**Drive wheel with built-in brushless motor**

**Who it is for**
- Robotics labs, schools and small builders of guided vehicles, who order from our catalogue.
- They want a driven wheel that clamps on and plugs in, with no drivetrain to design.

**Performance**
- 24 V DC, at most 100 W from the supply at the rated load.
- 200 rpm at 3 N m, both ways. The 3 N m must hold continuously, also at a crawl.
- 6 N m for 10 s at a time.
- Carries 50 kg, with shocks of three times that at floor joints.
- Rolls freely by hand when switched off, and is quiet enough to work beside.
- Reports travel in steps of 6 mm or finer.

**Fit to the vehicle**
- Axle 70 mm above the floor.
- Held from one side only, by a clamp block for a 16 mm round stub. The stub stands out 45 mm, and the block grips its outer 42 mm. The clamp plate sits on a flat, 35 mm long and 2 mm deep, that starts 4 mm from the stub's end. It must hold the wheel in both axial directions.
- Without the stub, at most 75 mm along the axle. At most 2.5 kg.
- The cable leaves at the stub's end, with at least 250 mm free.
- The customer's three-phase controller can give 15 A. It reads three digital position signals at 5 V and a 10 kΩ thermistor. Its sockets take a three-pole MR60 plug and a six-way SM plug at 2.5 mm pitch.

**Environment**
- Hard indoor floors, air from 0 to 40 °C, IP54.
- Screws and swarf on the floor must not stop the wheel.

**Business**
- 1,500 a year.
- Middle of the market: cost matters, but a wheel that fails in a customer's vehicle costs more.
- Processes and suppliers are open.

# The design

## What the wheel must deliver

The axle height fixes a 140 mm tyre. At 200 rpm (20.9 rad/s) it rolls at 0.070 × 20.9 = 1.47 m/s. Rated pull is 3 / 0.070 = 43 N, and peak pull 86 N. Shaft power is 3 × 20.9 = 63 W, so 37 W may be lost.

The floor pushes with 500 N, and with 1,500 N in a shock. The vehicle holds one end only, so the axle is a cantilever. 

## Gears or no gears, and where the bearings go

| Choice | Option | Result |
|---|---|---|
| Drive | 5:1 planetary stage | Motor torque falls to 0.6 N m and the iron to about 5 mm, but planets, their bearings and grease come in, with noise, and drag when pushed |
| | **Direct** | 26 mm of iron, no gears |
| Bearings | Two side by side on the vehicle's side, 10 mm apart | Load overhangs by 28.5 mm: 500 × 38.5 / 10 = 1,925 N on the nearer one |
| | **One each side of the stator, 43.5 mm apart** | 328 N and 172 N |
| Tyre | Air-filled | A screw on the floor stops it |
| | Solid, stretched on | Can be changed alone, but only friction carries torque |
| | **Solid, bonded to the rim** | Torque and side load are secure; rim and tyre are replaced together |

Shaft and stator stand still. Magnets, rim, covers and tyre turn round them, so no wire crosses the turning joint.

## Getting 3 N m out of a narrow wheel

The stator is 85 mm across and 26 mm long. At the 85.5 mm middle of the air gap, 3 N m asks for a shear of 3 / (2π × 0.04275² × 0.026) = 10 kPa, and 6 N m for 20 kPa. That is reasonable for an air-cooled magnet motor with a 0.5 mm gap.

Thirty magnets make 15 pole pairs. Three Hall sensors then give 6 × 15 = 90 steps a turn, or 4.9 mm of travel. Twenty magnets would give 7.3 mm and miss the target. With 27 teeth, magnets and teeth line up in 270 small steps a turn, which keeps cogging low.

Each tooth carries 22 turns of two 0.55 mm strands. I estimate 0.72 N m per ampere warm and 1.06 Ω between leads cold. With drag from seal, bearings and iron, rated current is then about 4.4 A and the 6 N m peak about 9 A, inside the controller's 15 A. Warm copper loses about 4.4² × 1.45 = 28 W, which leaves 9 W for iron and friction.

The sensors sit in notches in three tooth tips and read the magnets directly. The notches need only the last six sheets, 3 mm, which is the sensor's length.

## A hollow axle that carries the load

The worst section is the inner end of the clamp flat, 49 mm from the load. The moment is 500 × 0.049 = 24.5 N m. A 16 mm round with a 2 mm flat and an 8 mm cable bore has a section modulus of about 312 mm³. That gives 79 MPa, and 236 MPa in a shock, which rules out mild steel. Quenched and tempered 42CrMo4 yields at about 750 MPa, and hardens for the seal. But the flat's inner corner is drawn sharp: it needs a radius that the clamp plate clears, and its fatigue under repeated shocks must be worked out before release.

The bore ends under a 22 mm collar. A 7 mm hole slants out there at 45°, so the nine cores turn without a sharp bend. The flat has a shoulder at each end, so the clamp plate holds the wheel both ways.

The 6003 in the inner cover is fixed in both directions. The 6001 in the outer cover floats on the shaft, preloaded by a wave washer with about 20 N. Its 328 N compares with a dynamic rating of about 5 kN. The outer rings turn under the load, so they are the pressed ones.

## Aluminium round steel, warm

Aluminium grows away from steel by about 0.0116 mm per metre and kelvin. The magnet ring's 0.1 mm press in the 96 mm rim can shrink to 0.065 mm with tolerances, and is gone after 0.065 / (96 × 11.6e-6) = 58 K, near 80 °C. Retaining compound therefore backs up this fit and both bearing fits.

## Pieces and how they are made

At 1,500 a year, turning suits the round metal parts. Tooling pays where a piece repeats or has no cheaper way.

| Piece | Material | Process | What it asks of the shape |
|---|---|---|---|
| Shaft | 42CrMo4 | Turned, milled, track hardened, seats ground | Centre in the tip |
| Stator carrier | 6061-T6 | Turned, milled, broached | Through windows and keyway |
| Rim | 6061-T6 tube | Turned, milled, drilled, tapped | Both registers bored in one chucking |
| Covers | 6061-T6 | Turned, drilled | Spigot and bearing seat cut together |
| Guards | PA6-GF30 | Injection moulded | Two shapes, neither with undercuts |
| Magnet ring | S235 tube | Turned, zinc plated | Plain ring |
| 52 laminations | M400-50A | Stamped, interlocked | One die, with notch punches for six sheets |
| End insulators | PA6-GF30, heat stabilised | Injection moulded | One shape for both ends |
| Liners, wedges, board sheet | Aramid paper | Cut; liners bent over a former | Flat blanks |
| Hall board | FR4 | Etched, soldered | Curved, over the coil ends |
| Tyre | Natural rubber | Moulded onto the primed rim | Parting at the tread's middle; slides for ring grooves |

Bought in are, among others, magnets, bearings, seal, O-rings, circlips, key, screws, wire, sensors, thermistor and plugs.

PET film is good for 130 °C, only 5 K above the winding's upper estimate of 125 °C, and the guards add heat. So liners, wedges and board sheet are aramid paper, which costs more. The end insulators' grade must be rated for long service at 140 °C.

## Keeping water out and wires still

A lip seal runs on the hardened 17 mm track. An O-ring closes each cover joint inside the screw circle, and silicone plugs the wire hole. A beaded bush grips the 6.5 mm cable in the shaft's end.

Three crimp joints and the star point stand in the carrier's windows, tied to its hub. The thermistor lies across two coils of different phases, so one of them is live in any stall.

## Keeping hands off hot covers

At full load in 40 °C air bare covers reach an estimated 80 to 87 °C, too hot to hold. The instructions must say so, and each cover wears an open plastic guard, bonded on with silicone. Its slots are 4 mm wide and the cover's face lies 6 mm behind them, out of a fingertip's reach. About half of the outer guard's face is open to the air, and two fifths of the inner one's. Eight posts hold each off the metal when it is pressed. Swarf that falls in turns with the guard and can't jam.

The outer guard adds 8 mm to the length. The inner one also runs round the bearing boss and ends level with it. The outermost slots let a hex key through to the screws, which back out beneath the guard.

## Assembly against the magnets' pull

1. Press the pack onto the carrier, insulate, wind and varnish. Fit sensors and board.
2. Press in the keyed shaft, fit its circlip, thread and join the cable.
3. Slide on the inner cover with its bearing, then fit shaft circlip and seal.
4. Mould the tyre onto the rim, press in the ring and glue the magnets.
5. Guide the stator in with a mandrel. It comes through the side that the outer cover will close, into the centre in the shaft's tip.
6. Screw on the inner cover, then add wave washer, O-ring and outer cover. Bond on both guards. Plugs come last.

For service, eight screws free the outer cover with its guard and bearing. Taking out the stator needs the mandrel again.

## Check against the brief

| Target | Verdict |
|---|---|
| 200 rpm at 3 N m, 24 V | To be tested; estimate 203 rpm warm, a thin margin |
| At most 100 W at the rated load | To be tested; 63 + 28 W before iron and friction |
| 3 N m continuous, also at a crawl, at 40 °C | Not met at the upper estimate; winding estimated at 118 to 125 °C without the guards' share, but the controller lowers the current from 120 °C, so 2 K from the guards would miss it at the lower estimate too. The insulation lets this limit rise; before release, a heat run with the guards in place must set it |
| 6 N m for 10 s | Not met after a long run at 3 N m, otherwise to be tested; about 9 A, and only up to about 120 rpm when warm. After a long run at 3 N m, 9² × 1.45 = 117 W heats 0.18 kg of copper by up to 17 K, past the controller's 120 °C, so the new limit must cover this too |
| 50 kg, shocks three times | To be tested; bearing at 984 N is within its static rating of about 2.4 kN; the shaft's notch, tyre and side shocks are open |
| Free rolling, quiet | No gears or brake; drag and noise to be tested |
| Travel steps of 6 mm | Met, 4.9 mm |
| Axle at 70 mm | 140 / 2 = 70 mm unloaded; how far the tyre sinks under 50 kg has to be measured |
| Clamp interface | Met; 16 mm stub, 45 mm out, with a flat 35 mm long and 2 mm deep, 4 mm from its end |
| 75 mm along the axle | Met, 66 + 8 = 74 mm with the outer cover's guard; the inner cover's adds nothing, since it ends level with the boss, 45 − 42 = 3 mm from the clamp block |
| 2.5 kg | To be weighed; first estimate 1.7 kg, sum of the pieces nearer 2.0 kg, with 0.05 kg of guards |
| 250 mm of cable | Met, about 300 mm |
| Controller signals and plugs | Plugs and 10 kΩ thermistor met; the three 5 V sensors have open-collector outputs and the board no pull-ups, so the buyer must be asked whether the controller has them; if not, the board needs three |
| IP54 | To be tested |
| Screws and swarf | A solid tyre has nothing to puncture; whether swarf can jam in the 3 mm between turning boss and clamp block is to be tested |
| Middle price | Not costed |

Four weak spots I don't accept, and the model has no cure for any of them yet:
- The controller's limit of 120 °C lies below the winding's upper estimate. How warm the guards get, and how much they heat the winding and the magnets, has to be tested before a new limit is set.
- The end of the inner cover's boss is bare and as hot as the covers. A finger can reach it past a clamp block narrower than its 43 mm. The instructions must say so, and before release a shield has to be worked out that fits into the 3 mm gap without rubbing and adds at most 75 − 74 = 1 mm to the length.
- Natural rubber ages faster on a rim as hot as these covers. Its life and bond at 87 °C plus the guards' share must be proven, or a compound chosen that bears more heat.
- The inner corner of the shaft's flat is sharp. It needs its radius, and a fatigue calculation, before release.

Weak spots I accept:
- A worn tyre takes rim, ring and magnets with it.
- There is no holding brake. A vehicle on a slope needs its own.

design.py (build123d, millimetres) builds the pieces and their assembly, and ends with product, the parts list, where each made piece names the folder of its shop programs. Its other words: bodies: what moves as one, the first standing still; joins: how the copies of a body hold; joints: a tree, each at 0 in the pose drawn; flexible: thin and springy; rolls: how it runs on the floor; cables: drawn only; order: each copy with the way it comes from, and how far; show: about six seconds of the product at work; stands: false if it is held, hung or bolted down; mounted: what a wall, door or bench holds; along: threaded on before the wire is fixed; part_of: the larger machine; in_place: wound, tied or threaded where it sits; carries: the load of its use; yearly: how many are made in a year; spec: the ratings, loads, sizes and flows of such a product; drives: what moves each axis; tolerances: datums, sizes and fits that matter, by piece. Part 1 of 2:

FILE: design.py
"""Brushless hub motor drive wheel, 24 V, 200 rpm: direct drive, single shaft, solid tyre.

The hub's frame has z along the axle, 0 in the middle of the tyre and + toward the closed cover.
On the stator, +x is the side where the wires leave the shaft.
"""
from math import acos, cos, degrees, pi, radians, sin, tan

from build123d import *


LEAD_IN = 0.4  # chamfer on bores, spigots and shaft ends
EDGE_BREAK = 0.2
TAPER = 15  # of the long lead-ins, for the seal's lip and the stator pack
SLIP = 0.09  # play of a spigot, on the diameter: H8/f8

# Tyre
TYRE_D = 140
TYRE_W = 36
SIDEWALL_D = 128  # flat up to here
SHOULDER_D, SHOULDER_W = 136, 34
CROWN_D, CROWN_W = 139, 30.5  # the tread's edges
SHOULDER_BLEND = 2
COVER_GAP = 0.15  # round the outer cover's edge
SEAM_W, SEAM_H = 0.5, 0.15  # the mould's lines, round the tread's middle and round each sidewall
TREAD_BLOCKS = 45
TREAD_DEPTH = 2.6
TREAD_FLOOR_W = 3.4
TREAD_DRAFT = 12
TREAD_EDGE, TREAD_EDGE_RUN_OUT, TREAD_ROOT = 1, 15, 0.6  # the blocks' edges and feet are rounded
TREAD_END_DROP = 1.5  # the floor of a cross groove falls away at the sidewall
TREAD_END_RUN = 2.5
RING_GROOVE_Z = 9.3
RING_GROOVE_FLOOR_W = 3
RING_GROOVE_DRAFT = 15  # straight flanks with sharp corners
RING_GROOVE_DEPTH = 1.8
BLOCK_ANGLE = -2.1

# Both covers and their screws
COVER_D = 113
FLANGE_T = 3
DOME_H = 5
SCREWS = 8
SCREW_CIRCLE = 103
SCREW_ANGLE = -9
SCREW_D = 3
SCREW_PITCH = 0.5
SCREW_L = 10
SCREW_HOLE_D = 3.4
CAP_D, CAP_H, CAP_KEY, CAP_KEY_DEPTH = 5.5, 3, 2.5, 1.65  # ISO 4762 M3
CAP_KNURLS, CAP_KNURL_DEPTH, CAP_ROUND = 36, 0.1, 0.3
CAP_MOUTH_D, CAP_CONE = 3.1, 0.6  # the socket's countersunk mouth and conical floor
SUNK_D, SUNK_KEY, SUNK_KEY_DEPTH = 6.72, 2, 1.1  # ISO 10642 M3
O_RING_BORE, O_RING_CORD = 94, 1.5
O_GROOVE_W, O_GROOVE_DEPTH = 2.1, 1.15  # 23 % squeeze

# Stator iron
TEETH = 27
STATOR_D = 85
STATOR_BORE = 48
SHEET_T = 0.5
SHEETS = 52
HALL_SHEETS = 6
STACK_TOP = 12
TOOTH_W = 4
SLOT_ROOT_X = 28  # centre of the slot's round bottom
SLOT_TOP_X = 39.6  # where the tooth shoes begin
SLOT_MOUTH_X = 41.3
SLOT_MOUTH_W = 2
STACK_KEY_D = 6  # round key between laminations and carrier
STACK_KEY_DEPTH = 1.2
STACK_KEY_PLAY = 0.1
LOCKS, LOCK_R, LOCK_D, LOCK_H, LOCK_PRESS = 9, 33, 1.5, 0.25, 0.02  # half-sheared pegs, which lock each sheet into the next
STACK_L = SHEETS * SHEET_T
STACK_BOTTOM = STACK_TOP - STACK_L
STACK_MID = STACK_TOP - STACK_L / 2
STACK_KEY_X = -(STATOR_BORE + STACK_KEY_D) / 2 + STACK_KEY_DEPTH
TOOTH_PITCH = 360 / TEETH
HALF_PITCH = radians(TOOTH_PITCH / 2)
SLOT_ROOT_R = SLOT_ROOT_X * sin(HALF_PITCH) - TOOTH_W / 2

# Insulation and winding
INSULATOR_T = 1.2
INSULATOR_BORE = 50.2
INSULATOR_D = 81.4
NUB_X, NUB_T, NUB_W, NUB_H = 40.1, 0.9, 3.4, 2.2  # keeps the coil on its tooth
POST_X, POST_H = 25.6, 3  # keeps the wire that runs from coil to coil off the carrier
LOCK_PLAY = 0.2  # round the top sheet's pegs, which locate the insulator
LINER_T = 0.2
WEDGE_T, WEDGE_W = 0.5, 4.2
COIL_TURNS, STRANDS, STRAND_D = 22, 2, 0.55  # 200 rpm at 24 V and 3 N m, when warm
COIL_END = 2.5
COIL_GAP = 0.1  # between neighbours in a slot
COIL_ROUND = 2.3
COIL_GROUP = 3  # coils of one phase side by side; the middle one is wound against its neighbours
FIRST_TOOTH = -4
LINER_L = STACK_L + 2 * INSULATOR_T
COIL_FACE = STACK_BOTTOM - INSULATOR_T - COIL_END

# Rotor
AIR_GAP = 0.5
MAGNETS = 30
MAGNET_W, MAGNET_TOLERANCE = 8.9, 0.05  # a full set of the largest tiles still goes into the pressed ring
MAGNET_GLUE = 0.05
RING_BORE = 91
MAGNET_T = (RING_BORE - STATOR_D) / 2 - AIR_GAP - MAGNET_GLUE
RING_PRESS = 0.1
RIM_D = 111
RIM_BORE = 96
RIM_MOUTH, RIM_MOUTH_L = 97, 5  # the inner cover's O-ring seals here, clear of the ring's way in
RING_LEAD_IN = 1
RIM_LIP_BORE = 90  # the shoulder for ring and magnets
RIM_GROOVES, RIM_GROOVE_PITCH, RIM_GROOVE_W, RIM_GROOVE_DEPTH = 3, 8, 3, 1  # key the rubber against side loads
FLUTES, FLUTE_D, FLUTE_DEPTH, FLUTE_L = 16, 6, 1.2, 17  # key it against the torque; they lie between the screws
TAP_DEPTH = 8
TAP_HOLE_DEPTH = 10
RIM_TOP = TYRE_W / 2 - FLANGE_T
RIM_BOTTOM = STACK_BOTTOM - RIM_MOUTH_L
RIM_W = RIM_TOP - RIM_BOTTOM
FLUTE_R = (RIM_D + FLUTE_D) / 2 - FLUTE_DEPTH
RIM_IN_TYRE = SCREW_ANGLE - BLOCK_ANGLE

# Bearings, circlips and seal
SMALL_BORE, SMALL_D, SMALL_W, SMALL_RING_D = 12, 28, 8, 17.1  # 6001
LARGE_BORE, LARGE_D, LARGE_W, LARGE_RING_D = 17, 35, 10, 22.8  # 6003
SMALL_Z = 11  # their faces toward the vehicle
LARGE_Z = -33.5
BEARING_GAP, BEARING_EDGE, BALL_PLAY = 0.2, 0.3, 0.03
SMALL_PRESS, LARGE_PRESS = 0.025, 0.03  # P7, since the outer rings turn: the aluminium grips up to 90 C, and the C3 bearings keep their play
SHAFT_CLIP_T, SHAFT_CLIP_GROOVE_W, SHAFT_CLIP_EYE = 1, 1.1, 1.7  # DIN 471, both sizes
SHAFT_CLIP_GROOVE_D, SHAFT_CLIP_B, SHAFT_CLIP_LUG = 16.2, 2.3, 3.8  # DIN 471 - 17
HUB_CLIP_GROOVE_D, HUB_CLIP_B, HUB_CLIP_LUG = 15.2, 2.2, 3.7  # DIN 471 - 16
BORE_CLIP_T, BORE_CLIP_GROOVE_D, BORE_CLIP_GROOVE_W, BORE_CLIP_B, BORE_CLIP_LUG, BORE_CLIP_EYE = 1.5, 37, 1.6, 3.4, 5.4, 2.5  # DIN 472 - 35
WAVE_BORE, WAVE_D, WAVE_T, WAVES = 12.2, 17, 0.3, 2
WAVE_GAP, WAVE_FREE = 1, 1.8  # about 20 N; the bearings' play and the tolerances open the gap by 0.5 at most
SEAL_D, SEAL_W, SEAL_WALL, SEAL_GRIP, SEAL_PRESS = 32, 7, 1.2, 0.3, 0.2  # DIN 3760 - 17 x 32 x 7
SEAL_BORE_L, SEAL_ENTRY_L, SEAL_ENTRY_ANGLE, SEAL_START_D = 7.5, 1.2, 10, 14.9  # its bore, and the shaft's end that it passes, to DIN 3760

# Outer cover; heights count outward from the face that lies on the rim
DOME_FOOT_D = 95
DOME_TOP_D = 75
DOME_FOOT_BLEND = 12
DOME_TOP_BLEND = 10
SPOT_D, SPOT_DEPTH = 6, 0.05  # a level seat for each screw head
OUTER_SPIGOT_L = 2.5
OUTER_BOSS_D, OUTER_BOSS_L = 35, 4.5
RECESS_STEPS = ((86, 2.5), (76, 5))  # diameter and depth of the room for the coil ends
RECESS_ROUND = 2
RELIEF_D, RELIEF_DEPTH = 24, 1.2  # clears the inner ring
COVER_H = FLANGE_T + DOME_H
SMALL_SEAT_H = SMALL_Z + SMALL_W - RIM_TOP

# Inner cover, heights likewise
INNER_FOOT_D, INNER_TOP_D, INNER_TOP_H, INNER_BLEND = 93, 87, 6, 3
INNER_SPIGOT_L, INNER_SPIGOT_BORE = 4.5, 90
DISH_DEPTH, DISH_ROUND = 1, 1
TROUGH_D, TROUGH_DEPTH = 86, 3  # room for the Hall board, round the bearing boss
INNER_BOSS_D, INNER_BOSS_CHAMFER = 43, 2
SHOULDER_BORE, SHOULDER_L = 29, 2
LARGE_SEAT_H = RIM_BOTTOM - LARGE_Z
INNER_BOSS_H = LARGE_SEAT_H + SHOULDER_L + SEAL_BORE_L
BOSS_FACE_Z = RIM_BOTTOM - INNER_BOSS_H
SEAL_Z = BOSS_FACE_Z + SEAL_BORE_L - SEAL_W
SEAL_ENTRY = SEAL_ENTRY_L * tan(radians(SEAL_ENTRY_ANGLE))

# Guards, which keep hands off the hot covers; heights likewise
GUARD_T = 1.8
GUARD_RISE = 8  # from the cover's face to the guard's; the screws back out beneath it
GUARD_SLOT, GUARD_RIB = 4, 2  # too narrow for a fingertip
GUARD_SPOKES, GUARD_POSTS = 16, 8
OUTER_GUARD_RINGS, INNER_GUARD_RINGS = 7, 4  # rings of slots, from the screws inward
GUARD_PLAY, GUARD_FOOT = 0.2, 1  # the inner guard reaches round its cover's edge, and stops short of the tyre
GUARD_BOSS_GAP = 2.5
GUARD_PITCH = GUARD_SLOT + GUARD_RIB
GUARD_POST_R = SCREW_CIRCLE / 2 - 3.5 * GUARD_PITCH  # where a rib crosses the spokes

# Shaft
STUB_D, STUB_L = 16, 45  # D-shaft for the vehicle's clamp block
FLAT_L, FLAT_DEPTH, FLAT_START = 35, 2, 4  # the flat has a shoulder at each end, so the clamp plate holds the wheel both ways
COLLAR_D = 22
HUB_BORE, HUB_PRESS = 16, 0.035  # ground into reamed; the key takes the torque, and a circlip the thrust
HUB_BOTTOM, HUB_TOP = -4.5, 7.5
SEAT_PLAY = 0.01  # g6, since the inner rings stand still
SEAL_OVERRUN = 1
CENTRE_ANGLE, CENTRE_DEPTH = 60, 3.5  # in the tip, for the grinder and for the mandrel that guides the stator into the magnets
CABLE_BORE, CABLE_BORE_DEPTH = 8, 64
BEAD_D, BEAD_W, BEAD_AT = 9, 2, 9  # groove in the cable bore, for the bush's bead
WIRE_HOLE_D, WIRE_HOLE_ANGLE, WIRE_HOLE_OVERRUN = 7, 45, 0.5
KEY_W, KEY_L, KEY_SEAT_DEPTH, KEY_HUB_DEPTH = 5, 10, 3, 2.3  # DIN 6885 A 5 x 5 x 10
DRILL_POINT = 118
SHAFT_TIP = SMALL_Z + SMALL_W
SHAFT_END = BOSS_FACE_Z - STUB_L
ELBOW_Z = SHAFT_END + CABLE_BORE_DEPTH
KEY_Z = (HUB_BOTTOM + HUB_TOP) / 2
STUB_TAPER_L = (STUB_D - SEAL_START_D) / 2 / tan(radians(TAPER))
RAMP_L = (LARGE_BORE - SEAT_PLAY - STUB_D) / 2 / tan(radians(TAPER))

# Stator carrier
CARRIER_PRESS = 0.08
CARRIER_BORE = 42
CARRIER_FLANGE_D, CARRIER_FLANGE_T = 50, 1.5
HUB_D = 26
WEB_T = 4
CARRIER_NOSE = 1  # tapered, beyond the pack
CARRIER_END = STACK_BOTTOM - CARRIER_NOSE
CARRIER_TOP = STACK_TOP + CARRIER_FLANGE_T
WINDOWS, WINDOW_W, WINDOW_ARC = 4, 7, 46
WINDOW_INNER = HUB_D / 2 - EDGE_BREAK  # the windows cut a little into the hub, so the splices lie on one smooth face
WINDOW_R = WINDOW_INNER + WINDOW_W / 2

# Hall sensors, thermistor and their board
HALL_TEETH = (-3, 0, 3)  # 120 electrical degrees apart
HALL_X = 40.9  # floor of the notch
HALL_W, HALL_T, HALL_L, HALL_BEVEL = 4.1, 1.5, 3, 0.7  # TO-92S
HALL_NOTCH_W = 4.4
LEG_PITCH, LEG_D, LEG_L, LEG_HOLE_D = 1.27, 0.45, 5.5, 0.75
SLEEVE_D, SLEEVE_BORE = 0.9, 0.5
BOARD_SHEET_RADII, BOARD_SHEET_ARC, BOARD_SHEET_T = (30, 41), 102, 0.25
BOARD_RADII, BOARD_ARC, BOARD_T = (32, 43.3), 98, 1
BOARD_ROUND = 1
PAD_R = 34.3
PAD_PITCH, FIRST_PAD = 12, -24
HALL_LEADS = (("HALL_U", "yellow"), ("+5V", "red"), ("HALL_V", "blue"), ("GND", "black"), ("HALL_W", "green"), ("TEMP", "white"))
NTC_L, NTC_W, NTC_T, NTC_LEAD_D = 8, 4, 1.2, 0.5
NTC_TEETH = (4, 5)  # coils of two phases: one of them is live in any stall
NTC_ANGLE = sum(NTC_TEETH) / 2 * TOOTH_PITCH
NTC_PAD_ANGLE, NTC_PAD_PITCH = 44, 2.9
LEG_X = HALL_X + HALL_T / 2
BOARD_Z = COIL_FACE - BOARD_SHEET_T

# Wiring
CABLE_D, PHASE_D, SIGNAL_D = 6.5, 2, 0.9
LINK_D, LINK_PITCH = 0.8, 0.95  # the winding's two strands as one wire
TAIL_D = 1.3  # the same in a glass braid sleeve
TAIL_KNEE_R, TAIL_KNEE_H = 18.7, 1.2  # where a tail turns outward, over the carrier's end
TAIL_SIDES = (1, -1, 1)  # of its first tooth, on which each phase begins
PHASE_PITCH, SIGNAL_PITCH, SIGNAL_LIFT = 2.1, 1, 1.6  # the cores lie in rows
SIGNAL_PLACES = [(SIGNAL_LIFT + row * SIGNAL_PITCH, k * SIGNAL_PITCH) for row, k in ((0, -1.5), (0, -0.5), (1, -0.5), (1, 0.5), (0, 0.5), (0, 1.5))]
PHASE_LEADS = (("U", "yellow"), ("V", "blue"), ("W", "green"))
SEALANT_FROM, SEALANT_TO = 8, 15  # along the wire hole
SEALANT_FILM = 0.025
SPLICE_D, SPLICE_BORE, SPLICE_L, SPLICE_DEPTH, SPLICE_Z = 5.5, 3.6, 12, 4, -4.5  # a crimp barrel of 4 x 7 in its sleeve
SPLICE_ANGLES = (-22, 0, 22, -90)  # U, V, W and the star point
TIE_W, TIE_T, TIE_Z, TIE_HEAD, TIE_ANGLE = 2.5, 1, -1, 4, 135
BUSH_L, BUSH_HEAD_D, BUSH_HEAD_L, BUSH_TIP_D, BUSH_GRIP = 14, 11, 9, 8.5, 0.4  # its wall is squeezed 21 % onto the cable
PLUG_L, PLUG_W, PLUG_H, PLUG_PITCH, PLUG_PIN, PLUG_DEPTH = 14, 18, 5.5, 2.5, 1.4, 5  # JST SM
BULLET_D, BULLET_L, BARREL_D, BARREL_L, BULLET_PITCH = 3.5, 7, 4.4, 9, 6.5  # Amass MR60
SHROUD_L, SHROUD_W, SHROUD_H, SHROUD_WALL, SHROUD_KEY, SHROUD_BACK = 25, 22, 8.4, 0.9, 2.5, 7
LOOP_R, LOOP_Y, FAN_L = 50, 115, 35  # the 300 of free cable lie in a loop behind the wheel
SHEATH_Z = ELBOW_Z - 7
SPLICE_R = WINDOW_INNER + SPLICE_D / 2

ON_BASE = (Align.CENTER, Align.CENTER, Align.MIN)
HANGING = (Align.CENTER, Align.CENTER, Align.MAX)


def corners(sketch, *points):
    """The sketch's vertices at these points of its plane."""
    return [sketch.vertices().sort_by_distance((x, y, 0))[0] for x, y in points]


def circles(part, *sizes):
    """The part's round edges about z, each given by diameter and height."""
    rounds = part.edges().filter_by(GeomType.CIRCLE)
    return [e for e in rounds for d, z in sizes if abs(2 * e.radius - d) < 0.001 and (e.arc_center - Vector(0, 0, z)).length < 0.001]


def polar(r, angle, z=0):
    return Vector(r * cos(radians(angle)), r * sin(radians(angle)), z)


def slot_half_width(x):
    return x * tan(HALF_PITCH) - TOOTH_W / 2 / cos(HALF_PITCH)


def slot_sketch(inset=0, top=SLOT_TOP_X):
    """One winding slot along +x, from its round bottom up to top."""
    r, half = SLOT_ROOT_R - inset, slot_half_width(top) - inset / cos(HALF_PITCH)
    x, y = SLOT_ROOT_X - r * sin(HALF_PITCH), r * cos(HALF_PITCH)
    with BuildSketch() as slot:
        with BuildLine():
            Polyline((x, y), (top, half), (top, -half), (x, -y))
            ThreePointArc((x, -y), (SLOT_ROOT_X - r, 0), (x, y))
        make_face()
    return slot.sketch


def sector_sketch(radii, arc):
    """A piece of a ring about +x, with rounded corners."""
    with BuildSketch() as sector:
        with BuildLine():
            inner, outer = (CenterArc((0, 0), r, -arc / 2, arc) for r in radii)
            Line(inner @ 0, outer @ 0)
            Line(inner @ 1, outer @ 1)
        make_face()
        fillet(sector.vertices(), BOARD_ROUND)
    return sector.sketch


def cross_groove():
    """The room between two rows of tread blocks, on +x."""
    floor, tread, half = TYRE_D / 2 - TREAD_DEPTH, TYRE_D / 2 - SEAM_H, TREAD_FLOOR_W / 2
    mouth = half + (tread - floor) * tan(radians(TREAD_DRAFT))
    flare = mouth + 1.5 * TREAD_EDGE
    side = [(floor, half), (tread, mouth), (tread + (flare - mouth) * tan(radians(TREAD_EDGE_RUN_OUT)), flare), (tread + TREAD_DEPTH, flare)]
    with BuildSketch() as section:
        Polygon(*[(x, -y) for x, y in side], *reversed(side), align=None)
        fillet(corners(section, (floor, half), (floor, -half)), TREAD_ROOT)
        fillet(corners(section, (tread, mouth), (tread, -mouth)), TREAD_EDGE)
    level = TYRE_W / 2 - TREAD_END_RUN
    with BuildPart() as groove:
        extrude(section.sketch, amount=level, both=True)
        for end in (-1, 1):
            fall = Vector(-TREAD_END_DROP, 0, end * TREAD_END_RUN)
            extrude(Pos(0, 0, end * level) * section.sketch, amount=fall.length, dir=fall)
    return groove.part


def tread_pitch():
    """One pitch of the tyre, from the middle of a block to the middle of the next."""
    tread, floor, wall = TYRE_D / 2 - SEAM_H, TYRE_D / 2 - RING_GROOVE_DEPTH, TYRE_W / 2
    gap = cross_groove()
    with BuildPart() as pitch:
        with BuildSketch(Plane.XZ) as section:
            shoulder = [(CROWN_D / 2, CROWN_W / 2), (SHOULDER_D / 2, SHOULDER_W / 2)]
            side_seam = [((SIDEWALL_D + SEAM_W) / 2, wall), (SIDEWALL_D / 2, wall + SEAM_H), ((SIDEWALL_D - SEAM_W) / 2, wall)]
            Polygon((RIM_D / 2, 0), (TYRE_D / 2, 0), (tread, SEAM_W / 2), (tread, RING_GROOVE_Z), *shoulder, *side_seam, (RIM_D / 2, wall), align=None)
            fillet(corners(section, *shoulder), SHOULDER_BLEND)
            flare = RING_GROOVE_DEPTH * tan(radians(RING_GROOVE_DRAFT))
            low, high = RING_GROOVE_Z - RING_GROOVE_FLOOR_W / 2, RING_GROOVE_Z + RING_GROOVE_FLOOR_W / 2
            groove = [(floor, high), (floor, low), (TYRE_D / 2, low - flare), (TYRE_D / 2, high + flare)]
            Polygon(*groove, align=None, mode=Mode.SUBTRACT)
            mirror(about=Plane.XZ)
            with Locations((RIM_D / 2 - RIM_GROOVE_DEPTH / 2, 0)), GridLocations(0, RIM_GROOVE_PITCH, 1, RIM_GROOVES):
                Rectangle(RIM_GROOVE_DEPTH, RIM_GROOVE_W)  # fills the rim's grooves
            with Locations((0, RIM_TOP)):
                Rectangle(COVER_D / 2 + COVER_GAP, FLANGE_T, align=Align.MIN, mode=Mode.SUBTRACT)
        revolve(axis=Axis.Z, revolution_arc=360 / TREAD_BLOCKS)
        add(gap, rotation=(0, 0, 180 / TREAD_BLOCKS), mode=Mode.SUBTRACT)
    return pitch.part


def make_tyre():
    pitch = tread_pitch()
    first, *others = [place * pitch for place in PolarLocations(0, TREAD_BLOCKS)]
    with BuildPart() as tyre:
        add(first.fuse(*others, glue=True))
        with Locations((0, 0, RIM_TOP)), PolarLocations(FLUTE_R, FLUTES, start_angle=RIM_IN_TYRE + 180 / FLUTES):
            Cylinder(FLUTE_D / 2, FLUTE_L, align=HANGING)  # fills the rim's flutes
    return tyre.part


def make_outer_cover():
    seat_d, spigot_d = SMALL_D - SMALL_PRESS, RIM_LIP_BORE - SLIP
    with BuildPart() as cover:
        with BuildSketch(Plane.XZ) as section:
            foot, top = (DOME_FOOT_D / 2, FLANGE_T), (DOME_TOP_D / 2, COVER_H)
            Polygon((0, 0), (COVER_D / 2, 0), (COVER_D / 2, FLANGE_T), foot, top, (0, COVER_H), align=None)
            fillet(corners(section, foot), DOME_FOOT_BLEND)
            fillet(corners(section, top), DOME_TOP_BLEND)
        revolve(axis=Axis.Z)
        Cylinder(spigot_d / 2, OUTER_SPIGOT_L, align=HANGING)
        Cylinder(OUTER_BOSS_D / 2, OUTER_BOSS_L, align=HANGING)
        for d, depth in RECESS_STEPS:
            with BuildSketch(Plane.XZ) as recess:
                with Locations((OUTER_BOSS_D / 2, -OUTER_BOSS_L)):
                    Rectangle((d - OUTER_BOSS_D) / 2, OUTER_BOSS_L + depth, align=Align.MIN)
                fillet(recess.vertices().group_by(Axis.Y)[-1], RECESS_ROUND)
            revolve(axis=Axis.Z, mode=Mode.SUBTRACT)
        with Locations((0, 0, -OUTER_BOSS_L)):  # blind pocket for the 6001
            Cylinder(seat_d / 2, OUTER_BOSS_L + SMALL_SEAT_H, align=ON_BASE, mode=Mode.SUBTRACT)
            Cylinder(RELIEF_D / 2, OUTER_BOSS_L + SMALL_SEAT_H + RELIEF_DEPTH, align=ON_BASE, mode=Mode.SUBTRACT)
        chamfer(circles(cover, (seat_d, -OUTER_BOSS_L), (spigot_d, -OUTER_SPIGOT_L), (COVER_D, 0)), LEAD_IN)
        chamfer(circles(cover, (COVER_D, FLANGE_T)), EDGE_BREAK)
        with Locations((0, 0, FLANGE_T - SPOT_DEPTH)), PolarLocations(SCREW_CIRCLE / 2, SCREWS):
            Cylinder(SPOT_D / 2, DOME_H, align=ON_BASE, mode=Mode.SUBTRACT)
            Hole(SCREW_HOLE_D / 2, FLANGE_T)
    return cover.part


def make_inner_cover():
    seat_d, spigot_d = LARGE_D - LARGE_PRESS, RIM_MOUTH - SLIP
    with BuildPart() as cover:
        with BuildSketch(Plane.XZ) as section:
            blends = [(INNER_FOOT_D / 2, FLANGE_T), (INNER_TOP_D / 2, INNER_TOP_H), (INNER_BOSS_D / 2, INNER_TOP_H)]
            dish = (INNER_SPIGOT_BORE / 2, DISH_DEPTH)
            Polygon((INNER_SPIGOT_BORE / 2, -INNER_SPIGOT_L), (spigot_d / 2, -INNER_SPIGOT_L), (spigot_d / 2, 0), (COVER_D / 2, 0), (COVER_D / 2, FLANGE_T),
                    *blends, (INNER_BOSS_D / 2, INNER_BOSS_H), (0, INNER_BOSS_H), (0, DISH_DEPTH), dish, align=None)
            fillet(corners(section, *blends), INNER_BLEND)
            fillet(corners(section, dish), DISH_ROUND)
            with Locations((RIM_MOUTH / 2 - O_GROOVE_DEPTH, -O_GROOVE_W)):
                Rectangle(O_GROOVE_DEPTH, O_GROOVE_W, align=Align.MIN, mode=Mode.SUBTRACT)
            with Locations(((INNER_BOSS_D + TROUGH_D) / 4, 0)):
                RectangleRounded((TROUGH_D - INNER_BOSS_D) / 2, 2 * TROUGH_DEPTH, RECESS_ROUND, mode=Mode.SUBTRACT)
        revolve(axis=Axis.Z)
        Cylinder(SHOULDER_BORE / 2, INNER_BOSS_H, align=ON_BASE, mode=Mode.SUBTRACT)
        Cylinder(seat_d / 2, LARGE_SEAT_H, align=ON_BASE, mode=Mode.SUBTRACT)
        with Locations((0, 0, LARGE_SEAT_H - LARGE_W)):
            Cylinder(BORE_CLIP_GROOVE_D / 2, BORE_CLIP_GROOVE_W, align=HANGING, mode=Mode.SUBTRACT)
        with Locations((0, 0, INNER_BOSS_H)):
            Cylinder(SEAL_D / 2, SEAL_BORE_L, align=HANGING, mode=Mode.SUBTRACT)
            Cone(SEAL_D / 2, SEAL_D / 2 + SEAL_ENTRY, SEAL_ENTRY_L, align=HANGING, mode=Mode.SUBTRACT)
        chamfer(circles(cover, (seat_d, DISH_DEPTH), (spigot_d, -INNER_SPIGOT_L), (COVER_D, 0)), LEAD_IN)
        chamfer(circles(cover, (COVER_D, FLANGE_T)), EDGE_BREAK)
        chamfer(circles(cover, (INNER_BOSS_D, INNER_BOSS_H)), INNER_BOSS_CHAMFER)
        with Locations((0, 0, FLANGE_T)), PolarLocations(SCREW_CIRCLE / 2, SCREWS):
            CounterSinkHole(SCREW_HOLE_D / 2, SUNK_D / 2, FLANGE_T, counter_sink_angle=90)
    return cover.part


def open_guard(section, face, rings):
    """A guard turned from its section, with slots, and with posts that stand on the cover's face."""
    top, turn = face + GUARD_RISE, 180 / GUARD_SPOKES
    outside = 2 * max(x for x, _ in section)
    with BuildPart() as guard:
        with BuildSketch(Plane.XZ):
            Polygon(*section, align=None)
        revolve(axis=Axis.Z)
        chamfer(circles(guard, (outside, top)), LEAD_IN)
        with BuildSketch(Plane.XY.offset(top - GUARD_T)):
            for k in range(rings):  # the first ring lets a key through to the screws
                r = SCREW_CIRCLE / 2 - k * GUARD_PITCH
                Circle(r + GUARD_SLOT / 2)
                Circle(r - GUARD_SLOT / 2, mode=Mode.SUBTRACT)
            with PolarLocations(0, GUARD_SPOKES, start_angle=turn):
                Rectangle(COVER_D / 2, GUARD_RIB, align=(Align.MIN, Align.CENTER), mode=Mode.SUBTRACT)
        extrude(amount=2 * GUARD_T, mode=Mode.SUBTRACT)
        with Locations((0, 0, face)), PolarLocations(GUARD_POST_R, GUARD_POSTS, start_angle=turn):
            Cylinder(GUARD_RIB / 2, GUARD_RISE - GUARD_T, align=ON_BASE)
    return guard.part


def make_outer_guard():
    outside, top = COVER_D / 2, COVER_H + GUARD_RISE
    inside, under = outside - GUARD_T, top - GUARD_T
    section = [(inside, FLANGE_T), (outside, FLANGE_T), (outside, top), (0, top), (0, under), (inside, under)]
    return open_guard(section, COVER_H, OUTER_GUARD_RINGS)


def make_inner_guard():
    inside, top = COVER_D / 2 + GUARD_PLAY, INNER_TOP_H + GUARD_RISE
    outside, under, bore = inside + GUARD_T, top - GUARD_T, INNER_BOSS_D / 2 + GUARD_BOSS_GAP
    section = [(inside, GUARD_FOOT), (outside, GUARD_FOOT), (outside, top), (bore + GUARD_T, top),
               (bore + GUARD_T, INNER_BOSS_H), (bore, INNER_BOSS_H), (bore, under), (inside, under)]
    return open_guard(section, INNER_TOP_H, INNER_GUARD_RINGS)


def make_rim():
    with BuildPart() as rim:
        with Locations((0, 0, RIM_TOP)):
            Cylinder(RIM_D / 2, RIM_W, align=HANGING)
            Hole(RIM_LIP_BORE / 2, RIM_W)
        with Locations((0, 0, STACK_TOP)):
            Cylinder(RIM_BORE / 2, RIM_W, align=HANGING, mode=Mode.SUBTRACT)
        with Locations((0, 0, STACK_BOTTOM)):
            Cylinder(RIM_MOUTH / 2, RIM_W, align=HANGING, mode=Mode.SUBTRACT)
            Cone(RIM_MOUTH / 2, RIM_BORE / 2, RING_LEAD_IN, align=ON_BASE, mode=Mode.SUBTRACT)
        chamfer(circles(rim, (RIM_LIP_BORE, RIM_TOP), (RIM_MOUTH, RIM_BOTTOM)), LEAD_IN)
        with BuildSketch(Plane.XZ):
            with Locations((RIM_D / 2 - RIM_GROOVE_DEPTH / 2, 0)), GridLocations(0, RIM_GROOVE_PITCH, 1, RIM_GROOVES):
                Rectangle(RIM_GROOVE_DEPTH, RIM_GROOVE_W)
            with Locations(((O_RING_BORE + O_RING_CORD) / 2, RIM_TOP - O_GROOVE_DEPTH / 2)):
                Rectangle(O_GROOVE_W, O_GROOVE_DEPTH)
        revolve(axis=Axis.Z, mode=Mode.SUBTRACT)
        with Locations((0, 0, RIM_TOP)), PolarLocations(FLUTE_R, FLUTES, start_angle=180 / FLUTES):
            Cylinder(FLUTE_D / 2, FLUTE_L, align=HANGING, mode=Mode.SUBTRACT)
        for face, turn in ((Plane.XY.offset(RIM_TOP), 0), (Plane.XY.offset(RIM_BOTTOM).rotated((180, 0, 0)), 180 / SCREWS)):
            with Locations(face), PolarLocations(SCREW_CIRCLE / 2, SCREWS, start_angle=turn):
                Hole(SCREW_D / 2, TAP_DEPTH)
                Hole((SCREW_D - SCREW_PITCH) / 2, TAP_HOLE_DEPTH)
    return rim.part


def make_magnet_ring():
    with BuildPart() as ring:
        Cylinder((RIM_BORE + RING_PRESS) / 2, STACK_L, align=ON_BASE)
        Hole(RING_BORE / 2)
        chamfer(ring.edges().filter_by(GeomType.CIRCLE), LEAD_IN)
    return ring.part


def make_magnet():
    with BuildPart() as magnet:
        with BuildSketch():
            Circle(RING_BORE / 2 - MAGNET_GLUE)
            Circle(STATOR_D / 2 + AIR_GAP, mode=Mode.SUBTRACT)
            Rectangle(RING_BORE, MAGNET_W, align=(Align.MIN, Align.CENTER), mode=Mode.INTERSECT)
        extrude(amount=STACK_L)
    return magnet.part


def wire_hole_plane():
    """Where the slanted wire hole leaves the cable bore; its z points out of the shaft."""
    return Plane.XY.offset(ELBOW_Z).rotated((0, WIRE_HOLE_ANGLE, 0))


def key_sketch():
    with BuildSketch(Plane.ZY.offset(HUB_BORE / 2 - KEY_SEAT_DEPTH)) as outline:
        with Locations((KEY_Z, 0)):
            SlotOverall(KEY_L, KEY_W)
    return outline.sketch


def make_shaft():
    point, track = tan(radians(90 - DRILL_POINT / 2)), BOSS_FACE_Z - SEAL_OVERRUN
    steps = [(LARGE_BORE - SEAT_PLAY, track, LARGE_Z + LARGE_W),
             (COLLAR_D, LARGE_Z + LARGE_W, HUB_BOTTOM),
             (HUB_BORE + HUB_PRESS, HUB_BOTTOM, SMALL_Z - WAVE_GAP),
             (SMALL_BORE - SEAT_PLAY, SMALL_Z - WAVE_GAP, SHAFT_TIP)]
    with BuildPart() as shaft:
        with BuildSketch(Plane.XZ):
            Polygon((0, SHAFT_END), (SEAL_START_D / 2, SHAFT_END), (STUB_D / 2, SHAFT_END + STUB_TAPER_L), (STUB_D / 2, track - RAMP_L),
                    (steps[0][0] / 2, track), (0, track), align=None)
            for d, start, end in steps:
                with Locations((0, start)):
                    Rectangle(d / 2, end - start, align=Align.MIN)
            with Locations((SHAFT_CLIP_GROOVE_D / 2, LARGE_Z - SHAFT_CLIP_GROOVE_W), (HUB_CLIP_GROOVE_D / 2, HUB_TOP)):
                Rectangle(LARGE_BORE, SHAFT_CLIP_GROOVE_W, align=Align.MIN, mode=Mode.SUBTRACT)
            Polygon((0, SHAFT_END), (CABLE_BORE / 2, SHAFT_END), (CABLE_BORE / 2, ELBOW_Z), (0, ELBOW_Z + point * CABLE_BORE / 2), align=None, mode=Mode.SUBTRACT)
            with Locations((0, SHAFT_END + BEAD_AT)):
                Rectangle(BEAD_D / 2, BEAD_W, align=Align.MIN, mode=Mode.SUBTRACT)
            Polygon((0, SHAFT_TIP - CENTRE_DEPTH), (CENTRE_DEPTH * tan(radians(CENTRE_ANGLE / 2)), SHAFT_TIP), (0, SHAFT_TIP), align=None, mode=Mode.SUBTRACT)
        revolve(axis=Axis.Z)
        chamfer(circles(shaft, (COLLAR_D, LARGE_Z + LARGE_W), *((d, end) for d, _, end in steps[1:]), (CABLE_BORE, SHAFT_END)), LEAD_IN)
        with Locations((FLAT_DEPTH - STUB_D / 2, 0, SHAFT_END + FLAT_START)):
            Box(STUB_D, STUB_D, FLAT_L, align=(Align.MAX, Align.CENTER, Align.MIN), mode=Mode.SUBTRACT)
        extrude(key_sketch(), amount=KEY_W, mode=Mode.SUBTRACT)
        with Locations(wire_hole_plane().offset(-WIRE_HOLE_OVERRUN)):
            Cylinder(WIRE_HOLE_D / 2, COLLAR_D, align=ON_BASE, mode=Mode.SUBTRACT)
    return shaft.part


def make_key():
    with BuildPart() as key:
        extrude(key_sketch(), amount=KEY_W)
    return key.part


def make_carrier():
    seat_d = STATOR_BORE + CARRIER_PRESS
    with BuildPart() as carrier:
        with BuildSketch(Plane.XZ):
            Polygon((HUB_BORE / 2, HUB_BOTTOM), (HUB_D / 2, HUB_BOTTOM), (HUB_D / 2, HUB_TOP - WEB_T), (CARRIER_BORE / 2, HUB_TOP - WEB_T),
                    (CARRIER_BORE / 2, CARRIER_END), (seat_d / 2 - CARRIER_NOSE * tan(radians(TAPER)), CARRIER_END),
                    (seat_d / 2, STACK_BOTTOM), (seat_d / 2, STACK_TOP), (CARRIER_FLANGE_D / 2, STACK_TOP),
                    (CARRIER_FLANGE_D / 2, CARRIER_TOP), (CARRIER_BORE / 2, CARRIER_TOP), (CARRIER_BORE / 2, HUB_TOP), (HUB_BORE / 2, HUB_TOP), align=None)
        revolve(axis=Axis.Z)
        chamfer(circles(carrier, (HUB_BORE, HUB_BOTTOM), (CARRIER_BORE, CARRIER_END), (CARRIER_BORE, CARRIER_TOP), (CARRIER_FLANGE_D, CARRIER_TOP)), LEAD_IN)
        with BuildSketch(Plane.XY.offset(CARRIER_END)):
            with BuildLine(mode=Mode.PRIVATE):
                middle = CenterArc((0, 0), WINDOW_R, -WINDOW_ARC / 2, WINDOW_ARC)
            with PolarLocations(0, WINDOWS):
                SlotArc(middle, WINDOW_W)
            Rectangle(HUB_BORE / 2 + KEY_HUB_DEPTH, KEY_W, align=(Align.MAX, Align.CENTER))
        extrude(amount=STACK_TOP - CARRIER_END, mode=Mode.SUBTRACT)
        with Locations((STACK_KEY_X, 0, CARRIER_END)):
            Cylinder(STACK_KEY_D / 2, STACK_TOP - CARRIER_END, align=ON_BASE, mode=Mode.SUBTRACT)
    return carrier.part


def lamination_sketch():
    half, slot = slot_half_width(SLOT_TOP_X), slot_sketch()
    with BuildSketch() as lamination:
        Circle(STATOR_D / 2)
        Circle(STATOR_BORE / 2, mode=Mode.SUBTRACT)
        with PolarLocations(0, TEETH, start_angle=TOOTH_PITCH / 2):
            add(slot, mode=Mode.SUBTRACT)
            mouth = [(SLOT_TOP_X, half), (SLOT_MOUTH_X, SLOT_MOUTH_W / 2), (STATOR_D / 2, SLOT_MOUTH_W / 2)]
            Polygon(*[(x, -y) for x, y in mouth], *reversed(mouth), align=None, mode=Mode.SUBTRACT)
        with BuildSketch(mode=Mode.PRIVATE) as key:
            with Locations((STACK_KEY_X, 0)):
                Circle((STACK_KEY_D - STACK_KEY_PLAY) / 2)
            Circle(STATOR_BORE / 2, mode=Mode.INTERSECT)
        add(key.sketch)
    return lamination.sketch


def make_lamination():
    with BuildPart() as lamination:
        extrude(lamination_sketch(), amount=SHEET_T)
        with PolarLocations(LOCK_R, LOCKS):
            Cylinder((LOCK_D + LOCK_PRESS) / 2, SHEET_T + LOCK_H, align=ON_BASE)
            Cylinder(LOCK_D / 2, LOCK_H, align=ON_BASE, mode=Mode.SUBTRACT)
    return lamination.part


def make_hall_lamination():
    with BuildPart() as lamination:
        add(make_lamination())
        with Locations([Rot(0, 0, tooth * TOOTH_PITCH) * Pos(HALL_X, 0) for tooth in HALL_TEETH]):
            Box(2 * HALL_T, HALL_NOTCH_W, SHEET_T, align=(Align.MIN, Align.CENTER, Align.MIN), mode=Mode.SUBTRACT)
    return lamination.part


def make_end_insulator():
    slot = slot_sketch(top=STATOR_D / 2)
    with BuildPart() as insulator:
        with BuildSketch():
            Circle(INSULATOR_D / 2)
            Circle(INSULATOR_BORE / 2, mode=Mode.SUBTRACT)
            with PolarLocations(0, TEETH, start_angle=TOOTH_PITCH / 2):
                add(slot, mode=Mode.SUBTRACT)
        extrude(amount=INSULATOR_T)
        for x, height in ((NUB_X, NUB_H), (POST_X, POST_H)):
            with BuildSketch(Plane.XY.offset(INSULATOR_T)):
                with PolarLocations(x, TEETH):
                    SlotOverall(NUB_W, NUB_T, rotation=90)
            extrude(amount=height)
        with PolarLocations(LOCK_R, LOCKS):
            Cylinder((LOCK_D + LOCK_PLAY) / 2, LOCK_H + LOCK_PLAY / 2, align=ON_BASE, mode=Mode.SUBTRACT)
    return insulator.part


def make_slot_liner():
    with BuildPart() as liner:
        extrude(slot_sketch(), amount=LINER_L / 2, both=True)
        extrude(slot_sketch(LINER_T), amount=LINER_L / 2, both=True, mode=Mode.SUBTRACT)
    return liner.part


def make_slot_wedge():
    with BuildPart() as wedge:
        with BuildSketch():
            Rectangle(LINER_L, WEDGE_W)
        extrude(amount=WEDGE_T)
    return wedge.part


def make_coil():  # the outline of its turns
    with BuildPart() as coil:
        for x in (SLOT_ROOT_X, SLOT_TOP_X):
            with BuildSketch(Plane.YZ.offset(x)):
                RectangleRounded(2 * x * tan(HALF_PITCH) - COIL_GAP, LINER_L + 2 * COIL_END, COIL_ROUND)
        loft()
        Box(STATOR_D, TOOTH_W + 2 * LINER_T, LINER_L, mode=Mode.SUBTRACT)
        for side in (-1, 1):  # the slot wedges flatten the last turns
            split(bisect_by=Plane.YZ.rotated((0, 0, side * TOOTH_PITCH / 2)).offset(SLOT_TOP_X), keep=Keep.BOTTOM)
    return coil.part


def make_hall_sensor():
    with BuildPart() as sensor:
        Box(HALL_T, HALL_W, HALL_L, align=ON_BASE)
        chamfer(sensor.edges().filter_by(Axis.Z).group_by(Axis.X)[-1], HALL_BEVEL)
        with GridLocations(0, LEG_PITCH, 1, 3):
            Cylinder(LEG_D / 2, LEG_L, align=HANGING)
    return sensor.part


def make_thermistor():
    with BuildPart() as thermistor:
        with BuildSketch():
            RectangleRounded(NTC_W, NTC_L, NTC_W / 4)
        extrude(amount=NTC_T)
    return thermistor.part


def make_leg_sleeve():
    with BuildPart() as sleeve:
        Cylinder(SLEEVE_D / 2, STACK_BOTTOM - BOARD_Z, align=HANGING)
        Hole(SLEEVE_BORE / 2)
    return sleeve.part


def make_board_sheet():
    with BuildPart() as sheet:
        extrude(sector_sketch(BOARD_SHEET_RADII, BOARD_SHEET_ARC), amount=BOARD_SHEET_T)
    return sheet.part


def make_hall_board():
    with BuildPart() as board:
        extrude(sector_sketch(BOARD_RADII, BOARD_ARC), amount=BOARD_T)
        with Locations([Rot(0, 0, tooth * TOOTH_PITCH) * Pos(LEG_X, 0) for tooth in HALL_TEETH]), GridLocations(0, LEG_PITCH, 1, 3):
            Hole(LEG_HOLE_D / 2)
    return board.part


def inner_ring(bore, shoulder, width):
    """The inner ring of a ball bearing, with its raceway."""
    with BuildPart() as ring:
        Cylinder(shoulder / 2, width, align=ON_BASE)
        Hole(bore / 2)
        chamfer(circles(ring, (bore, 0), (bore, width)), BEARING_EDGE)
        with Locations((0, 0, width / 2)):
            Torus(shoulder / 2 + width / 6, width / 4 + BALL_PLAY, mode=Mode.SUBTRACT)
    return ring.part


def outer_ring(shoulder, outside, width):
    with BuildPart() as ring:
        Cylinder(outside / 2, width, align=ON_BASE)
        Hole(shoulder / 2 + BEARING_GAP)
        chamfer(circles(ring, (outside, 0), (outside, width)), BEARING_EDGE)
        with Locations((0, 0, width / 2)):
            Torus(shoulder / 2 + width / 6, width / 4)
    return ring.part


def make_small_inner_ring():
    return inner_ring(SMALL_BORE, SMALL_RING_D, SMALL_W)


def make_small_outer_ring():
    return outer_ring(SMALL_RING_D, SMALL_D, SMALL_W)


def make_large_inner_ring():
    return inner_ring(LARGE_BORE, LARGE_RING_D, LARGE_W)


def make_large_outer_ring():
    return outer_ring(LARGE_RING_D, LARGE_D, LARGE_W)


def outside_circlip(groove_d, width, lug):
    """A DIN 471 circlip as it sits in its groove."""
    r = groove_d / 2
    with BuildPart() as clip:
        with BuildSketch():
            with Locations((-width / 4, 0)):
                Circle(r + width * 3 / 4)
            with Locations((r + lug / 2, 0)), GridLocations(0, lug + SHAFT_CLIP_EYE / 2, 1, 2):
                Circle(lug / 2)
                Circle(SHAFT_CLIP_EYE / 2, mode=Mode.SUBTRACT)
            Circle(r, mode=Mode.SUBTRACT)
            Rectangle(LARGE_D, SHAFT_CLIP_T, align=(Align.MIN, Align.CENTER), mode=Mode.SUBTRACT)
        extrude(amount=SHAFT_CLIP_T)
    return clip.part


def make_shaft_circlip():
    return outside_circlip(SHAFT_CLIP_GROOVE_D, SHAFT_CLIP_B, SHAFT_CLIP_LUG)


def make_hub_circlip():
    return outside_circlip(HUB_CLIP_GROOVE_D, HUB_CLIP_B, HUB_CLIP_LUG)


def make_bore_circlip():
    r, lug = BORE_CLIP_GROOVE_D / 2, BORE_CLIP_LUG
    with BuildPart() as clip:
        with BuildSketch():
            Circle(r)
            with Locations((BORE_CLIP_B / 4, 0)):
                Circle(r - BORE_CLIP_B * 3 / 4, mode=Mode.SUBTRACT)
            with Locations((r - lug * 2 / 3, 0)), GridLocations(0, 2 * lug, 1, 2):
                Circle(lug / 2 - EDGE_BREAK)
                Circle(BORE_CLIP_EYE / 2, mode=Mode.SUBTRACT)
            Rectangle(LARGE_D, lug, align=(Align.MIN, Align.CENTER), mode=Mode.SUBTRACT)
        extrude(amount=BORE_CLIP_T)
    return clip.part


def make_wave_washer():  # drawn at its free height
    rise, count = (WAVE_FREE - WAVE_T) / 2, 12 * WAVES
    with BuildPart() as washer:
        with BuildLine(mode=Mode.PRIVATE):
            edges = [Spline([polar(d / 2, 360 * k / count, rise * cos(2 * pi * WAVES * k / count) - WAVE_T / 2) for k in range(count)], periodic=True)
                     for d in (WAVE_BORE, WAVE_D)]
        extrude(Face.make_surface_from_curves(*(e.edge() for e in edges)), amount=WAVE_T, dir=(0, 0, 1))
    return washer.part


def make_shaft_seal():  # its closed back at z = 0
    lip, outside = (LARGE_BORE - SEAL_GRIP) / 2, (SEAL_D + SEAL_PRESS) / 2
    with BuildPart() as seal:
        with BuildSketch(Plane.XZ):
            Polygon((lip + SEAL_WALL, 0), (outside, 0), (outside, SEAL_W - LEAD_IN), (outside - LEAD_IN, SEAL_W), (outside - SEAL_WALL, SEAL_W),
                    (outside - SEAL_WALL, SEAL_WALL), (lip + 2 * SEAL_WALL, SEAL_WALL), (lip + 2 * SEAL_WALL, SEAL_W - LEAD_IN),
                    (lip + SEAL_WALL / 2, SEAL_W - LEAD_IN), (lip, SEAL_W - SEAL_WALL), align=None)
        revolve(axis=Axis.Z)
    return seal.part


def make_o_ring():  # drawn unsqueezed
    with BuildPart() as ring:
        Torus((O_RING_BORE + O_RING_CORD) / 2, O_RING_CORD / 2)
    return ring.part


def make_cap_screw():
    with BuildPart() as screw:
        Cylinder(CAP_D / 2, CAP_H, align=ON_BASE)
        fillet(circles(screw, (CAP_D, CAP_H)), CAP_ROUND)
        Cylinder(SCREW_D / 2, SCREW_L, align=HANGING)
        chamfer(circles(screw, (SCREW_D, -SCREW_L)), SCREW_PITCH * 0.7)
        with BuildSketch():
            with PolarLocations(CAP_D / 2, CAP_KNURLS):
                RegularPolygon(CAP_KNURL_DEPTH, 4)
        extrude(amount=CAP_H - 2 * CAP_ROUND, mode=Mode.SUBTRACT)
        with BuildSketch(Plane.XY.offset(CAP_H)):
            RegularPolygon(CAP_KEY / 2, 6, major_radius=False)
        extrude(amount=-CAP_KEY_DEPTH, mode=Mode.SUBTRACT)
        with Locations((0, 0, CAP_H)):
            Cone(0, CAP_MOUTH_D / 2, CAP_MOUTH_D / 2, align=HANGING, mode=Mode.SUBTRACT)
        with Locations((0, 0, CAP_H - CAP_KEY_DEPTH)):
            Cone(0, (CAP_KEY - EDGE_BREAK) / 2, CAP_CONE, align=HANGING, mode=Mode.SUBTRACT)
    return screw.part


def make_sunk_screw():
    with BuildPart() as screw:
        Cylinder(SCREW_D / 2, SCREW_L, align=HANGING)
        chamfer(circles(screw, (SCREW_D, -SCREW_L)), SCREW_PITCH * 0.6)
        Cone(SCREW_D / 2, SUNK_D / 2, (SUNK_D - SCREW_D) / 2, align=HANGING)
        with BuildSketch():
            RegularPolygon(SUNK_KEY / 2, 6, major_radius=False)
        extrude(amount=-SUNK_KEY_DEPTH, mode=Mode.SUBTRACT)
    return screw.part


def make_sealant():
    with BuildPart() as sealant:
        with BuildSketch():
            Circle(WIRE_HOLE_D / 2 - SEALANT_FILM)
            with GridLocations(0, PHASE_PITCH, 1, len(PHASE_LEADS)):
                Circle(PHASE_D / 2, mode=Mode.SUBTRACT)
            with Locations(SIGNAL_PLACES):
                Circle(SIGNAL_D / 2, mode=Mode.SUBTRACT)
        extrude(amount=SEALANT_TO - SEALANT_FROM)
    return sealant.part


def make_splice():  # a crimp in its closed sleeve
    with BuildPart() as splice:
        Cylinder(SPLICE_D / 2, SPLICE_L, align=ON_BASE)
        fillet(circles(splice, (SPLICE_D, SPLICE_L)), SPLICE_D / 3)
        Cylinder(SPLICE_BORE / 2, SPLICE_DEPTH, align=ON_BASE, mode=Mode.SUBTRACT)
    return splice.part


def make_cable_tie():  # drawn taut round the carrier's hub and the splices
    def taut(more):
        """The band leaves the hub on a tangent at each side, and runs straight from splice to splice."""
        swing = degrees(acos((HUB_D - SPLICE_D) / 2 / SPLICE_R))
        angles = sorted(SPLICE_ANGLES)
        normals = [angles[0] - swing, *((a + b) / 2 for a, b in zip(angles, angles[1:])), angles[-1] + swing]
        hub, turn = HUB_D / 2 + more, SPLICE_D / 2 + more
        with BuildSketch() as loop:
            with BuildLine():
                last = CenterArc((0, 0), hub, normals[-1], 360 + normals[0] - normals[-1]) @ 1
                for angle, start, end in zip(angles, normals, normals[1:]):
                    arc = CenterArc(polar(SPLICE_R, angle), turn, start, end - start)
                    Line(last, arc @ 0)
                    last = arc @ 1
                Line(last, polar(hub, normals[-1]))
            make_face()
        return loop.sketch

    with BuildPart() as tie:
        extrude(taut(TIE_T), amount=TIE_W)
        with Locations(Rot(0, 0, TIE_ANGLE) * Pos(HUB_D / 2, 0, TIE_W / 2)):
            Box(TIE_HEAD, TIE_HEAD, TIE_HEAD, align=(Align.MIN, Align.CENTER, Align.CENTER))
        extrude(taut(0), amount=TIE_W, mode=Mode.SUBTRACT)
    return tie.part

def make_cable_bush():
    with BuildPart() as bush:
        Cylinder((CABLE_BORE + BUSH_GRIP) / 2, BUSH_L, align=ON_BASE)
        chamfer(circles(bush, (CABLE_BORE + BUSH_GRIP, BUSH_L)), LEAD_IN)
        with Locations((0, 0, BEAD_AT)):  # the bead's sloping side leads, and its square side holds
            Cone(BEAD_D / 2, (CABLE_BORE + BUSH_GRIP) / 2, BEAD_W, align=ON_BASE)
        Cone(BUSH_TIP_D / 2, BUSH_HEAD_D / 2, BUSH_HEAD_L, align=HANGING)
        Hole(CABLE_D / 2)
    return bush.part


def make_hall_plug():  # the wires enter at x = 0
    with BuildPart() as plug:
        Box(PLUG_L, PLUG_W, PLUG_H, align=(Align.MAX, Align.CENTER, Align.CENTER))
        chamfer(plug.edges().filter_by(Axis.X).group_by(Axis.Z)[-1], PLUG_PIN)  # keys it in its socket
        with BuildSketch(Plane.XZ):
            Polygon((-PLUG_L / 2, PLUG_H / 2), (-PLUG_L / 2, PLUG_H / 2 + PLUG_PIN), (-PLUG_L + PLUG_PIN, PLUG_H / 2), align=None)  # latch
        extrude(amount=PLUG_PITCH, both=True)
        for x, way in ((0, -1), (-PLUG_L, 1)):
            with BuildSketch(Plane.YZ.offset(x)):
                with GridLocations(PLUG_PITCH, 0, len(HALL_LEADS), 1):
                    Rectangle(PLUG_PIN, PLUG_PIN)
            extrude(amount=way * PLUG_DEPTH, mode=Mode.SUBTRACT)
    return plug.part


def make_phase_terminal():  # the wire enters at z = 0
    with BuildPart() as terminal:
        Cylinder(BULLET_D / 2, BARREL_L + BULLET_L, align=ON_BASE)
        fillet(circles(terminal, (BULLET_D, BARREL_L + BULLET_L)), BULLET_D / 3)
        Cylinder(BARREL_D / 2, BARREL_L, align=ON_BASE)
        Cylinder(PHASE_PITCH / 2, PLUG_DEPTH, align=ON_BASE, mode=Mode.SUBTRACT)
    return terminal.part


def shroud_sketch(inset=0):
    """The phase plug's outline; two cut corners key it in its socket."""
    with BuildSketch() as outline:
        Rectangle(SHROUD_H - 2 * inset, SHROUD_W - 2 * inset)
        chamfer(outline.vertices().group_by(Axis.Y)[-1], SHROUD_KEY - inset / 2)
    return outline.sketch


def make_phase_plug():  # the wires enter at z = 0
    with BuildPart() as plug:
        extrude(shroud_sketch(), amount=SHROUD_L)
        extrude(Pos(0, 0, SHROUD_BACK + BARREL_L) * shroud_sketch(SHROUD_WALL), amount=SHROUD_L, mode=Mode.SUBTRACT)
        with GridLocations(0, BULLET_PITCH, 1, len(PHASE_LEADS)):
            Cylinder(PHASE_PITCH / 2, SHROUD_BACK, align=ON_BASE, mode=Mode.SUBTRACT)
            with Locations((0, 0, SHROUD_BACK)):
                Cylinder(BARREL_D / 2, BARREL_L, align=ON_BASE, mode=Mode.SUBTRACT)
    return plug.part


# Where the hub stands: its z points to -y, and the shaft's flat looks up.
AXLE_Z = TYRE_D / 2
HUB = Pos(0, 0, AXLE_Z) * Rot(90, 0, 0)
STATOR = HUB * Rot(0, 0, -90)
WHEEL = HUB * Rot(0, 0, SCREW_ANGLE)
FLIP = Rot(180, 0, 0)
OUTER_FACE = WHEEL * Pos(0, 0, RIM_TOP)
INNER_FACE = WHEEL * Pos(0, 0, RIM_BOTTOM) * FLIP * Rot(0, 0, 180 / SCREWS)
TOOTH = [STATOR * Rot(0, 0, k * TOOTH_PITCH) for k in range(TEETH)]
SLOT = [tooth * Rot(0, 0, TOOTH_PITCH / 2) for tooth in TOOTH]
SENSOR = [TOOTH[k] * Pos(LEG_X, 0, STACK_BOTTOM) for k in HALL_TEETH]
SCREW = [Rot(0, 0, k * 360 / SCREWS) * Pos(SCREW_CIRCLE / 2, 0, FLANGE_T) for k in range(SCREWS)]
FAN = Vector(LOOP_R, LOOP_Y - LOOP_R, CABLE_D / 2)  # the sheath's end, on the floor
PLUG_AT = Vector(FAN.X - FAN_L, FAN.Y - PLUG_W / 2, PLUG_H / 2)
SHROUD_AT = Vector(FAN.X - FAN_L, FAN.Y + SHROUD_W / 2 + PHASE_PITCH, SHROUD_H / 2)
TERMINAL_AT = [SHROUD_AT + Vector(-SHROUD_BACK, (k - 1) * BULLET_PITCH) for k in range(len(PHASE_LEADS))]
THERMISTOR = Rot(0, 0, NTC_ANGLE) * Pos(PAD_R, 0, COIL_FACE) * FLIP
X, Z = Vector(1, 0, 0), Vector(0, 0, 1)


def wire(d, finish, way, frame=STATOR):
    """A wire through points, each with its heading; all wires stand still with the axle."""
    plane = Plane(frame)
    place = lambda v: [round(c, 3) for c in v]
    return {"d": d, "finish": finish,
            "through": [["axle", place(plane.from_local_coords(p)), place((plane.from_local_coords(h) - plane.origin).normalized())] for p, h in way]}


def out_of_shaft(x, y):
    """A core's way from the end of the sheath, round the elbow and through the sealant."""
    hole = wire_hole_plane()
    return [(Vector(x, y, SHEATH_Z), Z), (Vector(x, y, ELBOW_Z - WIRE_HOLE_D / 2), Z),
            *((hole.from_local_coords((x, y, s)), hole.z_dir) for s in (WIRE_HOLE_D / 2, SEALANT_FROM, SEALANT_TO))]


def phase_teeth(phase):
    """The nine teeth of a phase, in the order in which they are wound."""
    return [FIRST_TOOTH + k for k in range(TEETH) if k // COIL_GROUP % len(PHASE_LEADS) == phase]


def main_cable():
    way = [(Vector(0, -SHEATH_Z, AXLE_Z), polar(1, 90))]
    for turn in range(0, 271, 30):
        fall, t = AXLE_Z - FAN.Z, pi * turn / 270
        way.append((Vector(LOOP_R, LOOP_Y) + polar(LOOP_R, 180 - turn, FAN.Z + fall * (1 + cos(t)) / 2), polar(LOOP_R, 90 - turn, -fall * sin(t) / 3)))
    return wire(CABLE_D, "black rubber", way, Pos())


def phase_wires(phase):
    """A phase lead, inside and outside, and the two sleeved tails of its winding, which pass between the insulator's posts."""
    colour, angle, side = f"{PHASE_LEADS[phase][1]} plastic", SPLICE_ANGLES[phase], phase - 1
    lead, lean, end = polar(SPLICE_R - TAIL_D * 0.4, angle, SPLICE_Z), polar(side * TAIL_D * 0.4, angle + 90), TERMINAL_AT[phase]
    wires = [wire(PHASE_D, colour, out_of_shaft(0, side * PHASE_PITCH) + [(lead - lean, Z * 2 + lean), (lead + Z * SPLICE_DEPTH, Z)]),
             wire(PHASE_D, colour, [(FAN + Vector(0, side * PHASE_PITCH, -1.5), -X), (end + X * SHROUD_BACK, -X), (end - X * PLUG_DEPTH, -X)], Pos())]
    teeth, over, star = phase_teeth(phase), STACK_BOTTOM - INSULATOR_T - (TAIL_D + EDGE_BREAK) / 2, SPLICE_ANGLES[-1]
    for slot, start in ((teeth[0] + TAIL_SIDES[phase] / 2, polar(SPLICE_R + PHASE_D / 2, angle, SPLICE_Z)),
                        (teeth[-1] - TEETH + 0.5, polar(SPLICE_R, star, SPLICE_Z) + polar(TAIL_D * 2 / 3, star + 120 * side))):
        out = slot * TOOTH_PITCH
        knee = polar(TAIL_KNEE_R, out, over + TAIL_KNEE_H), polar(1, out, -0.8) + (polar(SPLICE_R, out, SPLICE_Z) - start) / SPLICE_L / 2
        way = [(start + Z * SPLICE_DEPTH, -Z), (start, -Z), knee, *((polar(r, out, over), polar(1, out)) for r in (POST_X - NUB_T, SLOT_ROOT_X + LINK_D))]
        wires.append(wire(TAIL_D, "white plastic", way))
    return wires
